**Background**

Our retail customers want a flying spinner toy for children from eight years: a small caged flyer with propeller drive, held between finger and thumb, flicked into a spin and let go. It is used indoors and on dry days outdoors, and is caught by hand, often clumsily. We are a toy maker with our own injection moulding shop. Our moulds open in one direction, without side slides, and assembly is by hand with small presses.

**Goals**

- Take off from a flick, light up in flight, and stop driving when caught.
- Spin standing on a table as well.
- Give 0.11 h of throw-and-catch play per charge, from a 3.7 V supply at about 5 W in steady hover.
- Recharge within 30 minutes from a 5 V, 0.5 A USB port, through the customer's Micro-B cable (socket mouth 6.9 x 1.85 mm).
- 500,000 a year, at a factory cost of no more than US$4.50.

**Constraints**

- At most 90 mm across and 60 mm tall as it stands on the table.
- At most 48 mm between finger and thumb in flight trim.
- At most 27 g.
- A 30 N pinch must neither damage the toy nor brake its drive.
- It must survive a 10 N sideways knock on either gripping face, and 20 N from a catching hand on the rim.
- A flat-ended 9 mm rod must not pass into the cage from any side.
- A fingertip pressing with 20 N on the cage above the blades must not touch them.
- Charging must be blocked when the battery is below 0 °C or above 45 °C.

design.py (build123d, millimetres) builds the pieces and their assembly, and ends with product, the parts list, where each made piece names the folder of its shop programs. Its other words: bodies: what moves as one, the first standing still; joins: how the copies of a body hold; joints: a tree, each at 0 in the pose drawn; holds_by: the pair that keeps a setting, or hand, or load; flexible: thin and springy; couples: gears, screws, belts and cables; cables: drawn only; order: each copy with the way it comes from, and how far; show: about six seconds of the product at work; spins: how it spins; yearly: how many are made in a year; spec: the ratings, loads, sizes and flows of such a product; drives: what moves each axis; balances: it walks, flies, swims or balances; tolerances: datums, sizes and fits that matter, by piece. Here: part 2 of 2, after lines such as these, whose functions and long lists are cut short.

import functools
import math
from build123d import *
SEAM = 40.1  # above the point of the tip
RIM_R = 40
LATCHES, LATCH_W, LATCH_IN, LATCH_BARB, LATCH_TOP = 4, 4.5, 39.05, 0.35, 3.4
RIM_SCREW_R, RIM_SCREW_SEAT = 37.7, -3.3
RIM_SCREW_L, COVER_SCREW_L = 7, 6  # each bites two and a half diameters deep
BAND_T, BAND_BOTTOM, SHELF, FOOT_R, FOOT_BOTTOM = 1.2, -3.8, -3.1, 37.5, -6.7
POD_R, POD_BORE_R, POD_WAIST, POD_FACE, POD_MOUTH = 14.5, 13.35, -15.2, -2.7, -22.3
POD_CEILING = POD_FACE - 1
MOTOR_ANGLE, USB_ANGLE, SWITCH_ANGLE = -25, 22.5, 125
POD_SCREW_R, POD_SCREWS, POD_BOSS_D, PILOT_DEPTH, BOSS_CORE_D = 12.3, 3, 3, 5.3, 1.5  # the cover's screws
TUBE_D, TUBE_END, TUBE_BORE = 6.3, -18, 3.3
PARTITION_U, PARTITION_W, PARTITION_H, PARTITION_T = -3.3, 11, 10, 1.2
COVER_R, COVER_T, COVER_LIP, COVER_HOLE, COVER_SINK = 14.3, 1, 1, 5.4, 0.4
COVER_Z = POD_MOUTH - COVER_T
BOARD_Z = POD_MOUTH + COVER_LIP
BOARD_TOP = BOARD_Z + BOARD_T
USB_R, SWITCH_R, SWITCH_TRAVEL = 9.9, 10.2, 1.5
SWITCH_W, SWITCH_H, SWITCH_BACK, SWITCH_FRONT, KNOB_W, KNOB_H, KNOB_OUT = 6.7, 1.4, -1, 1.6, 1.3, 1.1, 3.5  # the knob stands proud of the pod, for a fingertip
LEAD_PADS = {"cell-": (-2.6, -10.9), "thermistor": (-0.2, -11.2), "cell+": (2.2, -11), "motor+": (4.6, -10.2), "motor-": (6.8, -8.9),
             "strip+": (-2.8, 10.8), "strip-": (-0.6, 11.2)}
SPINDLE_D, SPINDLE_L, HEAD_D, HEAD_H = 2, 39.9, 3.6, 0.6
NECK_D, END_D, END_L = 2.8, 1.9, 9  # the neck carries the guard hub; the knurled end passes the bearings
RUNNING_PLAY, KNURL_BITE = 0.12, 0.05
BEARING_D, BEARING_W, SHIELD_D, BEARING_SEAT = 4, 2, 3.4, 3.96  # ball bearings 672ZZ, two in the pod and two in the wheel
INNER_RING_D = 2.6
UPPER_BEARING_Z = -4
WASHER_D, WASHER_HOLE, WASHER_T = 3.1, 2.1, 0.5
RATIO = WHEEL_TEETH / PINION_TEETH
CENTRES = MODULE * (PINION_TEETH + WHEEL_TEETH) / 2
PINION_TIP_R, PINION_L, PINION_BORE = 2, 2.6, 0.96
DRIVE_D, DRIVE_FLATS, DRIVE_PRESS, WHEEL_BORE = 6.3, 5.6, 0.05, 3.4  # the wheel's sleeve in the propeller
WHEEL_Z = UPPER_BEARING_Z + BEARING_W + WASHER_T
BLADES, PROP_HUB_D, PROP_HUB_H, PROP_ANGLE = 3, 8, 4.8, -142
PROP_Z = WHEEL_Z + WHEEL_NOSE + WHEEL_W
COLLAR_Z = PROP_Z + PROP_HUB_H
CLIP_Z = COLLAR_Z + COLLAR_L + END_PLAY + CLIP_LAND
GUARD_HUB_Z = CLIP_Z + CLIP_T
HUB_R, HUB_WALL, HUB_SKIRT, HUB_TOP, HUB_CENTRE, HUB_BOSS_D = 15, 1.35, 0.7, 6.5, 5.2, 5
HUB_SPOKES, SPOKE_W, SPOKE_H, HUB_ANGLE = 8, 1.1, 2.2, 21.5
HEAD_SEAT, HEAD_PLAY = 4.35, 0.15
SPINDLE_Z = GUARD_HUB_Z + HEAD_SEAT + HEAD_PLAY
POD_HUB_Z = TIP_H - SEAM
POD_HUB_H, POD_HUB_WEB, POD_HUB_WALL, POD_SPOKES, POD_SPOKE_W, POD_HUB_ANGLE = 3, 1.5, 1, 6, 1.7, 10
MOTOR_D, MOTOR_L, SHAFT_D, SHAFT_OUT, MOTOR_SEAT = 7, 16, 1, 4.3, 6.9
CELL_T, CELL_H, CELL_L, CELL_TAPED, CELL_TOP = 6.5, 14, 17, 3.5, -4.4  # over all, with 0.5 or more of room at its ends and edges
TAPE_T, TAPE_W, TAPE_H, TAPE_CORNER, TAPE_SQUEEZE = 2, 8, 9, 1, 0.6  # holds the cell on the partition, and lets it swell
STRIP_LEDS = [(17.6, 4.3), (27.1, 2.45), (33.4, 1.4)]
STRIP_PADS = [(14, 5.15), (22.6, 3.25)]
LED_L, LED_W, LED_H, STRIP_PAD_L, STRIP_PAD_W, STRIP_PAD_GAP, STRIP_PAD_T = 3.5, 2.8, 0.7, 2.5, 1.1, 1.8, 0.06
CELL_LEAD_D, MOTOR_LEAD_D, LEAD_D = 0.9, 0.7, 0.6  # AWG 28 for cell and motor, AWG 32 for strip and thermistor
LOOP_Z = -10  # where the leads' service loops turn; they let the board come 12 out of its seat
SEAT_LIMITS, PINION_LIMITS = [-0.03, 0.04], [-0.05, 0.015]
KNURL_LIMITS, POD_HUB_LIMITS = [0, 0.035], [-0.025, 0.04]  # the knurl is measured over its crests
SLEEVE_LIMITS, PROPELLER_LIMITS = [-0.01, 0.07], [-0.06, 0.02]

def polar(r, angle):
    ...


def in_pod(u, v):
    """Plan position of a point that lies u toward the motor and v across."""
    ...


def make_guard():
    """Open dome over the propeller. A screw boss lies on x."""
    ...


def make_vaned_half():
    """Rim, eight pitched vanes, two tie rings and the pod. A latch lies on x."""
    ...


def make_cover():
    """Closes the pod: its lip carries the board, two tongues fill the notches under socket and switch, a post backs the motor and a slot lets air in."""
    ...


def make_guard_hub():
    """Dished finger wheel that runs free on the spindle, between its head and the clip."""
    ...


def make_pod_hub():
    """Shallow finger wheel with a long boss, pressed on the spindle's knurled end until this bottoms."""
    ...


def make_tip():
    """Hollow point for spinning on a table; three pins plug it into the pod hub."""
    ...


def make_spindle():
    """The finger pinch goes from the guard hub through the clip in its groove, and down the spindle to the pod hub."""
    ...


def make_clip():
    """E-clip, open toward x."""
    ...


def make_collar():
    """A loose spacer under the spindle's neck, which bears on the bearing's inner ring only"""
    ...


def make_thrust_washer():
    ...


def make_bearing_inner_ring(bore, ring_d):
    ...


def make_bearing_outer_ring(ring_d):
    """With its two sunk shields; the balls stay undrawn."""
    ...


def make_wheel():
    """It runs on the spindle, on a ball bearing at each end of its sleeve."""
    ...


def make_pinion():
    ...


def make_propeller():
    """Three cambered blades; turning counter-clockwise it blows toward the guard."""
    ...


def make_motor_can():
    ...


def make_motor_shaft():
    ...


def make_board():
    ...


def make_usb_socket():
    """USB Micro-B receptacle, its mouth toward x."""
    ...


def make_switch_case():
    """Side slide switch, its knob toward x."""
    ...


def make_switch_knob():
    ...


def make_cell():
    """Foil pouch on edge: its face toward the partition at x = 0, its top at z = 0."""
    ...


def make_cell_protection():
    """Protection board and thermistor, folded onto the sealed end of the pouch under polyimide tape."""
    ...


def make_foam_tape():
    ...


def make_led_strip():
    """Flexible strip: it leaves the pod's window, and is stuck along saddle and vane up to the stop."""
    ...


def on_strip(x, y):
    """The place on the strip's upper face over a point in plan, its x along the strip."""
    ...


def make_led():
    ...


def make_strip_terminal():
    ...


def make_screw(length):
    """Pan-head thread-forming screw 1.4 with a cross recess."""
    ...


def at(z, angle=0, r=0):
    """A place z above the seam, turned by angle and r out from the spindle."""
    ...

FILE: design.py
if __name__ == "__main__":
    rim_screw, cover_screw = make_screw(RIM_SCREW_L), make_screw(COVER_SCREW_L)
    inner_ring, outer_ring = make_bearing_inner_ring(SPINDLE_D, INNER_RING_D), make_bearing_outer_ring(INNER_RING_D)
    bearings = (UPPER_BEARING_Z, TUBE_END, COLLAR_Z - BEARING_W, WHEEL_Z)  # two in the pod, two in the wheel
    led, terminal = make_led(), make_strip_terminal()
    head_down = Rot(180, 0, 0)
    motor = at(POD_CEILING, MOTOR_ANGLE, CENTRES)
    cell = at(CELL_TOP, MOTOR_ANGLE, PARTITION_U)
    switch = at(BOARD_TOP, SWITCH_ANGLE, SWITCH_R)
    assembly = Compound(children=[
        at(0) * make_vaned_half(),  # Vaned half-1
        at(0, 180 / LATCHES) * make_guard(),  # Guard-1
        at(COVER_Z) * make_cover(),  # Pod cover-1
        *[at(RIM_SCREW_SEAT, (k + 0.5) * 360 / LATCHES, RIM_SCREW_R) * head_down * rim_screw for k in range(LATCHES)],  # Rim screw
        *[at(COVER_Z + COVER_SINK, MOTOR_ANGLE + k * 360 / POD_SCREWS, POD_SCREW_R) * head_down * cover_screw for k in range(POD_SCREWS)],  # Cover screw
        *[at(z) * outer_ring for z in bearings],  # Bearing outer ring
        *[at(z) * inner_ring for z in bearings],  # Bearing inner ring
        at(SPINDLE_Z) * make_spindle(),  # Spindle-1
        at(CLIP_Z) * make_clip(),  # Clip-1
        at(COLLAR_Z) * make_collar(),  # Collar-1
        at(WHEEL_Z - WASHER_T) * make_thrust_washer(),  # Thrust washer-1
        at(GUARD_HUB_Z, HUB_ANGLE) * make_guard_hub(),  # Guard hub-1
        at(POD_HUB_Z, POD_HUB_ANGLE) * make_pod_hub(),  # Pod hub-1
        at(-SEAM, POD_HUB_ANGLE) * make_tip(),  # Tip-1
        at(WHEEL_Z, PROP_ANGLE) * make_wheel(),  # Gear wheel-1
        at(PROP_Z, PROP_ANGLE) * make_propeller(),  # Propeller-1
        motor * make_motor_can(),  # Motor can-1
        motor * make_motor_shaft(),  # Motor shaft-1
        motor * Location((0, 0, SHAFT_OUT + 0.1 - PINION_L), (0, 0, RATIO * (MOTOR_ANGLE - PROP_ANGLE))) * make_pinion(),  # Pinion-1
        cell * make_cell(),  # Cell-1
        cell * make_cell_protection(),  # Cell protection-1
        cell * Location((-CELL_T, 0, -1.5 - TAPE_H / 2), (0, -90, 0)) * make_foam_tape(),  # Foam tape-1
        at(BOARD_Z) * make_board(),  # Board-1
        at(BOARD_TOP, USB_ANGLE, USB_R) * make_usb_socket(),  # USB socket-1
        switch * make_switch_case(),  # Switch case-1
        switch * Pos(0, SWITCH_TRAVEL / 2) * make_switch_knob(),  # Switch knob-1
        at(0) * make_led_strip(),  # LED strip-1
        *[at(0) * on_strip(x, y) * led for x, y in STRIP_LEDS],  # LED
        *[at(0) * on_strip(x, y) * Pos(0, side * STRIP_PAD_GAP / 2) * terminal for x, y in STRIP_PADS for side in (1, -1)],  # Strip terminal
    ])


def point(x, y, z):
    return [x, y, SEAM + z]


def pod_point(u, v, z):
    return point(*in_pod(u, v), z)


def pod_way(u, v, z):
    return [*in_pod(u, v), z]


UP, DOWN = [0, 0, 1], [0, 0, -1]


def lead(colour, d, pad, *way):
    """A lead through points (u, v, z, direction) in the pod, and down into its hole in the board."""
    through = [["cage", pod_point(u, v, z), pod_way(*toward)] for u, v, z, toward in way]
    return {"d": d, "finish": f"{colour} pvc", "through": through + [["cage", pod_point(*LEAD_PADS[pad], BOARD_TOP), DOWN]]}


def arch(start, end, z, way=1):
    """A half turn from one upright leg of a lead to the next, over the top or (way = -1) underneath."""
    du, dv = end[0] - start[0], end[1] - start[1]
    crown = (start[0] + du / 2, start[1] + dv / 2, z + way * math.hypot(du, dv) / 2, (du, dv, 0))
    return [(*start, z, (0, 0, way)), crown, (*end, z, (0, 0, -way))]


def cell_lead(colour, d, pad, z, leg):
    """From the protection board into a service loop that rises at leg."""
    start = (PARTITION_U - 0.2, (CELL_TAPED - CELL_L) / 2, z, (1, 0, 0))
    return lead(colour, d, pad, start, (*leg, z + 2.2, UP), *arch(leg, LEAD_PADS[pad], LOOP_Z))


def motor_lead(colour, pad, u, leg):
    """From the motor's rear, under its rim, into a service loop that rises at leg."""
    rear = POD_CEILING - MOTOR_L
    under = (leg[0] + 0.4, leg[1] + 2.4, (rear + BOARD_TOP) / 2, (-0.2, -1, 0))
    return lead(colour, MOTOR_LEAD_D, pad, (u, 0.4, rear + 0.4, (-0.2, -1, -0.8)), under, (*leg, rear + 2.2, UP), *arch(leg, LEAD_PADS[pad], LOOP_Z))


def strip_lead(colour, pad, side, down, up):
    """From a terminal of the strip, in through the pod's window, and by a service loop to the board."""
    start = on_strip(*STRIP_PADS[0]) * Pos(0, side * STRIP_PAD_GAP / 2, STRIP_PAD_T + LEAD_D / 2)
    inward = -Plane(start).x_dir
    wire = lead(colour, LEAD_D, pad, (*down, LOOP_Z, DOWN), *arch(down, up, POD_WAIST, -1), *arch(up, LEAD_PADS[pad], LOOP_Z))
    wire["through"].insert(0, ["cage", point(*start.position), list(inward)])
    return wire


def fit(d, z, limits):
    """A diameter on a piece's axis, at its height z, that is held within limits."""
    return {"at": [0, 0, z], "d": d, "size": limits}


MOTOR = "coreless motor 7 x 16, knurled shaft 1, 3.7 V, 70000 rpm"  # the 19,000 rpm/V winding, 0.67 ohm
CELL = ("lithium polymer pouch cell 651415, 3.7 V, 100 mAh, high rate (30 C, bursts of 60 C, charge 4 C), "
        "with protection board (7 A trip), 10k thermistor and three leads, 6.5 x 14 x 17 over all")
STRIP = "flexible LED strip 4 mm, 3 flashing colour LEDs 2835, 3.7 V 0.15 W, self-adhesive"
BEARING = "ball bearing 672ZZ 2 x 4 x 2"
SWITCH = "side slide switch SPDT 6.7 x 2.6 x 1.4, travel 1.5, lever 3.5, 4 V 0.3 A"
POD_SCREW_COPIES = [f"Cover screw-{k + 1}" for k in range(POD_SCREWS)]
RIM_SCREW_COPIES = [f"Rim screw-{k + 1}" for k in range(LATCHES)]
STRIP_COPIES = ["LED strip-1", *[f"LED-{k + 1}" for k in range(len(STRIP_LEDS))], *[f"Strip terminal-{k + 1}" for k in range(2 * len(STRIP_PADS))]]

product = {
    "name": "Caged flying spinner",
    "yearly": 500000,
    "pieces": {
        "Vaned half": {"folder": "vaned_half", "material": "ABS", "finish": "gloss black plastic"},
        "Guard": {"folder": "guard", "material": "ABS", "finish": "gloss black plastic"},
        "Pod cover": {"folder": "pod_cover", "material": "ABS", "finish": "black plastic"},
        "Guard hub": {"folder": "guard_hub", "material": "ABS", "finish": "black plastic"},
        "Pod hub": {"folder": "pod_hub", "material": "ABS", "finish": "black plastic"},
        "Tip": {"folder": "tip", "material": "PP", "finish": "black plastic"},
        "Propeller": {"folder": "propeller", "material": "PP", "finish": "#b4b3b8 plastic"},
        "Gear wheel": {"folder": "gear_wheel", "material": "acetal (POM)", "finish": "white plastic"},
        "Pinion": {"folder": "pinion", "material": "PA6", "finish": "dark grey plastic"},
        "Collar": {"folder": "collar", "material": "PA6", "finish": "black plastic"},
        "Spindle": {"folder": "spindle", "material": "stainless steel 420", "finish": "blackened steel"},
        "Thrust washer": {"folder": "thrust_washer", "material": "brass C260", "finish": "brass"},
        "Foam tape": {"folder": "foam_tape", "material": "foam", "finish": "grey foam"},
        "Board": {"folder": "board", "material": "FR4", "finish": "green plastic"},
        "Rim screw": {"bought": f"TAPPING 1.4x{RIM_SCREW_L}", "finish": "nickel"},
        "Cover screw": {"bought": f"TAPPING 1.4x{COVER_SCREW_L}", "finish": "blackened steel"},
        "Bearing outer ring": {"bought": BEARING, "material": "bearing steel", "finish": "steel", "grams": 0.06},
        "Bearing inner ring": {"bought": BEARING, "material": "bearing steel", "finish": "steel", "grams": 0.03},
        "Clip": {"bought": "DIN6799 1.9", "finish": "blackened steel"},
        "Motor can": {"bought": MOTOR, "material": "steel, nickel plated", "finish": "nickel", "grams": 2.6},
        "Motor shaft": {"bought": MOTOR, "material": "stainless steel", "finish": "steel", "grams": 0.15},
        "Cell": {"bought": CELL, "material": "foil pouch, lithium polymer", "finish": "silver foil", "grams": 2.8},
        "Cell protection": {"bought": CELL, "material": "circuit board under polyimide tape", "finish": "yellow tape", "grams": 0.35},
        "USB socket": {"bought": "USB Micro-B receptacle, 5 V 1.8 A", "material": "stainless steel", "finish": "nickel", "grams": 0.2},
        "Switch case": {"bought": SWITCH, "material": "stainless steel", "finish": "steel", "grams": 0.06},
        "Switch knob": {"bought": SWITCH, "material": "PA6", "finish": "#c9a84e plastic", "grams": 0.01},
        "LED strip": {"bought": STRIP, "material": "polyimide and copper", "finish": "white plastic", "grams": 0.05, "flexible": True},
        "LED": {"bought": STRIP, "material": "epoxy", "finish": "#e8e2cf plastic", "grams": 0.02},
        "Strip terminal": {"bought": STRIP, "material": "copper", "finish": "copper", "grams": 0.001},
    },
    "bodies": {
        "cage": ["Vaned half-1"],
        "spindle": ["Spindle-1", "Pod hub-1", "Tip-1", "Clip-1", "Collar-1", "Thrust washer-1", "Bearing inner ring-1", "Bearing inner ring-2",
                    "Bearing inner ring-3", "Bearing inner ring-4"],
        "guard hub": ["Guard hub-1"],
        "propeller": ["Propeller-1", "Gear wheel-1", "Bearing outer ring-3", "Bearing outer ring-4"],
        "rotor": ["Motor shaft-1", "Pinion-1"],
        "knob": ["Switch knob-1"],
    },
    "joins": [
        ["Guard-1", "Vaned half-1", "snap"],
        ["Bearing outer ring-1", "Vaned half-1", "press"],
        ["Bearing outer ring-2", "Vaned half-1", "press"],
        ["Bearing outer ring-3", "Gear wheel-1", "press"],
        ["Bearing outer ring-4", "Gear wheel-1", "press"],
        # Push fits: only their undrawn balls hold these rings along the axis
        *[[ring, "Spindle-1", "press"] for ring in ("Bearing inner ring-1", "Bearing inner ring-3", "Bearing inner ring-4")],
        ["Motor can-1", "Vaned half-1", "press"],
        ["Pinion-1", "Motor shaft-1", "press"],
        ["Propeller-1", "Gear wheel-1", "press"],
        ["Clip-1", "Spindle-1", "snap"],
        ["Pod hub-1", "Spindle-1", "press"],
        ["Tip-1", "Pod hub-1", "press"],
        ["Foam tape-1", "Cell-1", "glue"],
        ["LED strip-1", "Vaned half-1", "glue"],
        # The strip is bought whole, and its terminals are its own etched copper
        *[[copy, "LED strip-1", "solder" if copy.startswith("LED") else "glue"] for copy in STRIP_COPIES[1:]],
        ["USB socket-1", "Board-1", "solder"],
        ["Switch case-1", "Board-1", "solder"],
    ],
    "tolerances": {
        "Vaned half": {"features": [fit(BEARING_SEAT, z + BEARING_W / 2, SEAT_LIMITS) for z in (UPPER_BEARING_Z, TUBE_END)]},
        "Gear wheel": {"features": [*[fit(BEARING_SEAT, z, SEAT_LIMITS) for z in (BEARING_W / 2, COLLAR_Z - WHEEL_Z - BEARING_W / 2)],
                                    fit(DRIVE_D, PROP_Z - WHEEL_Z + PROP_HUB_H / 2, SLEEVE_LIMITS)]},
        "Propeller": {"features": [fit(DRIVE_D - DRIVE_PRESS, PROP_HUB_H / 2, PROPELLER_LIMITS)]},
        "Pinion": {"features": [fit(PINION_BORE, PINION_L / 2, PINION_LIMITS)]},
        "Spindle": {"features": [fit(END_D, END_L / 2 - SPINDLE_L, KNURL_LIMITS)]},
        "Pod hub": {"features": [fit(END_D - KNURL_BITE, SPINDLE_Z - SPINDLE_L + END_L / 2 - POD_HUB_Z, POD_HUB_LIMITS)]},
    },
    "joints": [
        {"name": "pod hub", "type": "hinge", "on": "cage", "moves": "spindle", "at": point(0, 0, TUBE_END + BEARING_W / 2), "axis": UP},
        {"name": "guard hub", "type": "hinge", "on": "spindle", "moves": "guard hub", "at": point(0, 0, GUARD_HUB_Z + HEAD_SEAT / 2), "axis": UP},
        {"name": "propeller", "type": "hinge", "on": "cage", "moves": "propeller", "at": point(0, 0, PROP_Z), "axis": UP},
        {"name": "motor", "type": "hinge", "on": "cage", "moves": "rotor", "at": pod_point(CENTRES, 0, POD_CEILING), "axis": UP},
        {"name": "switch", "type": "slide", "on": "cage", "moves": "knob", "at": point(*polar(SWITCH_R, SWITCH_ANGLE), BOARD_TOP + SWITCH_H / 2),
         "axis": [*polar(1, SWITCH_ANGLE - 90), 0], "range": [0, SWITCH_TRAVEL], "holds_by": ["Switch knob-1", "Switch case-1"]},
    ],
    "couples": [{"follows": "motor", "drive": "propeller", "ratio": -RATIO, "between": ["Pinion-1", "Gear wheel-1"]}],
    # The motor gives 0.49 mN m an ampere, through 3.09 to 1 at 92%. At 3.7 V and 1.75 A the propeller turns 15,700 rpm against the cage,
    # of which the cage takes 3,700, and lifts an estimated 28 g; the toy hovers at 3.4 V and 1.56 A
    "drives": [{"joint": "propeller", "by": ["Motor can-1", "Motor shaft-1"], "rated": 0.0023, "peak": 0.0075, "speed": 94000, "brake": False}],
    # Rails: VBAT, from the cell through its protection board, 3.7 V, 1.75 A at full throttle (red and black leads to BT1, the thermistor's white one to J5);
    #        VSW, from VBAT through the slide switch SW1, 55 mA; +3V0, from VSW through the regulator U4, 10 mA, to controller U2 and speed sensor U3;
    #        VBUS, from the USB socket J1, 5 V 0.3 A, to the charger U1, which charges at 2.9 C of the cell's 4 C, and only from 0 to 45 C.
    # Motor (red and blue leads from J3): PWM by the MOSFET Q1 with flywheel diode D1, in series with Q3, which SW1 opens, and the shunt R10.
    # LED strip (red and white leads from J4): from VSW through Q2, 45 mA. All seven leads are soldered in plated holes.
    # The controller starts softly, trims the duty to the cell's volts and lands the toy when they no longer carry it. It shuts the motor when the cage is caught,
    # and after 0.1 s over 3 A: a stall's 5.5 A is within the cell's burst rating. It rests the motor by the sum of its current squared,
    # and turns motor and strip off while the charger is plugged in or the toy lies idle.
    # Cooling: the pod's spin and the propeller draw an estimated 0.08 l/s past the open can: 35 K/W, or 80 C at the 1.6 W that it loses in a hover.
    "cables": [
        motor_lead("red", "motor+", CENTRES - 1.4, (3.9, -5.6)),
        motor_lead("blue", "motor-", CENTRES + 0.2, (5.2, -5.6)),
        cell_lead("red", CELL_LEAD_D, "cell+", -16.6, (1.7, -5.8)),
        cell_lead("black", CELL_LEAD_D, "cell-", -12.6, (-1.4, -6.6)),
        cell_lead("white", LEAD_D, "thermistor", -14.6, (0.2, -6.6)),
        strip_lead("red", "strip+", 1, (4.2, 10), (0.6, 9)),
        strip_lead("white", "strip-", -1, (5.6, 8), (1.8, 7.6)),
    ],
    "order": [
        {"put": ["Vaned half-1"]},
        {"put": ["Bearing outer ring-1", "Bearing inner ring-1"], "from": UP, "travel": 10},
        {"put": ["Bearing outer ring-2", "Bearing inner ring-2"], "from": DOWN, "travel": 10},
        {"group": "motor", "steps": [{"put": ["Motor can-1", "Motor shaft-1"]}, {"put": ["Pinion-1"], "from": UP, "travel": 6}]},
        {"put": ["@motor"], "from": DOWN, "travel": 26},
        {"group": "cell", "steps": [{"put": ["Cell-1", "Cell protection-1"]}, {"put": ["Foam tape-1"], "from": pod_way(-1, 0, 0), "travel": 5}]},
        {"put": ["@cell"], "from": DOWN, "travel": 22},  # the foam's dry side rides up the ribs' ramps
        {"put": STRIP_COPIES, "from": UP, "travel": 15},
        {"group": "board", "steps": [{"put": ["Board-1"]}, {"put": ["USB socket-1"], "from": UP, "travel": 5},
                                     {"put": ["Switch case-1", "Switch knob-1"], "from": UP, "travel": 5}]},
        {"put": ["@board"], "from": DOWN, "travel": 20},  # its leads are threaded in on the way and soldered from outside, the cell's red one last
        {"put": ["Pod cover-1"], "from": DOWN, "travel": 8},
        {"put": POD_SCREW_COPIES, "from": DOWN, "travel": 8},
        {"group": "propeller", "steps": [{"put": ["Gear wheel-1"]},
                                         {"put": ["Bearing outer ring-3", "Bearing inner ring-3"], "from": UP, "travel": 5},
                                         {"put": ["Bearing outer ring-4", "Bearing inner ring-4"], "from": DOWN, "travel": 5},
                                         {"put": ["Propeller-1"], "from": UP, "travel": 8}]},
        {"group": "spindle", "steps": [{"put": ["Spindle-1"]}, {"put": ["Guard hub-1"], "from": DOWN, "travel": 44},
                                       {"put": ["Clip-1"], "path": [[-4, 0, 0], [0, 0, -6]]}, {"put": ["Collar-1"], "from": DOWN, "travel": 36},
                                       {"put": ["@propeller"], "from": DOWN, "travel": 34}, {"put": ["Thrust washer-1"], "from": DOWN, "travel": 27}]},
        {"put": ["@spindle"], "from": UP, "travel": 32},
        {"put": ["Pod hub-1"], "from": DOWN, "travel": 12},
        {"put": ["Guard-1"], "from": UP, "travel": 18},
        {"put": RIM_SCREW_COPIES, "from": DOWN, "travel": 12},
        {"put": ["Tip-1"], "from": DOWN, "travel": 5},
    ],
    "balances": True,  # it flies pod up, and stands on its tip only while it spins
    "spins": {"axis": UP, "at": [0, 0, 0]},
    "show": [
        {"move": {"switch": SWITCH_TRAVEL}, "seconds": 0.3},
        {"light": True, "seconds": 0.3},
        {"move": {"spin": -180, "pod hub": 180, "guard hub": 90}, "seconds": 1.4},
        {"move": {"spin": -1080, "pod hub": 1080, "propeller": 3600}, "seconds": 4, "steady": True},
    ],
    "spec": {"size": [80, 80, 54.5], "grams": 25, "volts": 3.7, "watts": 5.3, "run_hours": 0.11,
             # A hard pinch, a knock on each hub, and a catching hand on the rim
             "loads": [{"on": "Guard hub-1", "newtons": 30, "way": DOWN, "at": point(3, 0, GUARD_HUB_Z + HUB_CENTRE)},
                       {"on": "Guard hub-1", "newtons": 10, "way": [-1, 0, 0], "at": point(HUB_R, 0, GUARD_HUB_Z + HEAD_SEAT)},
                       {"on": "Pod hub-1", "newtons": 10, "way": [-1, 0, 0], "at": point(HUB_R, 0, POD_HUB_Z + POD_HUB_WEB)},
                       {"on": "Vaned half-1", "newtons": 20, "way": [-1, 0, 0], "at": point(RIM_R, 0, SHELF)}]},
}
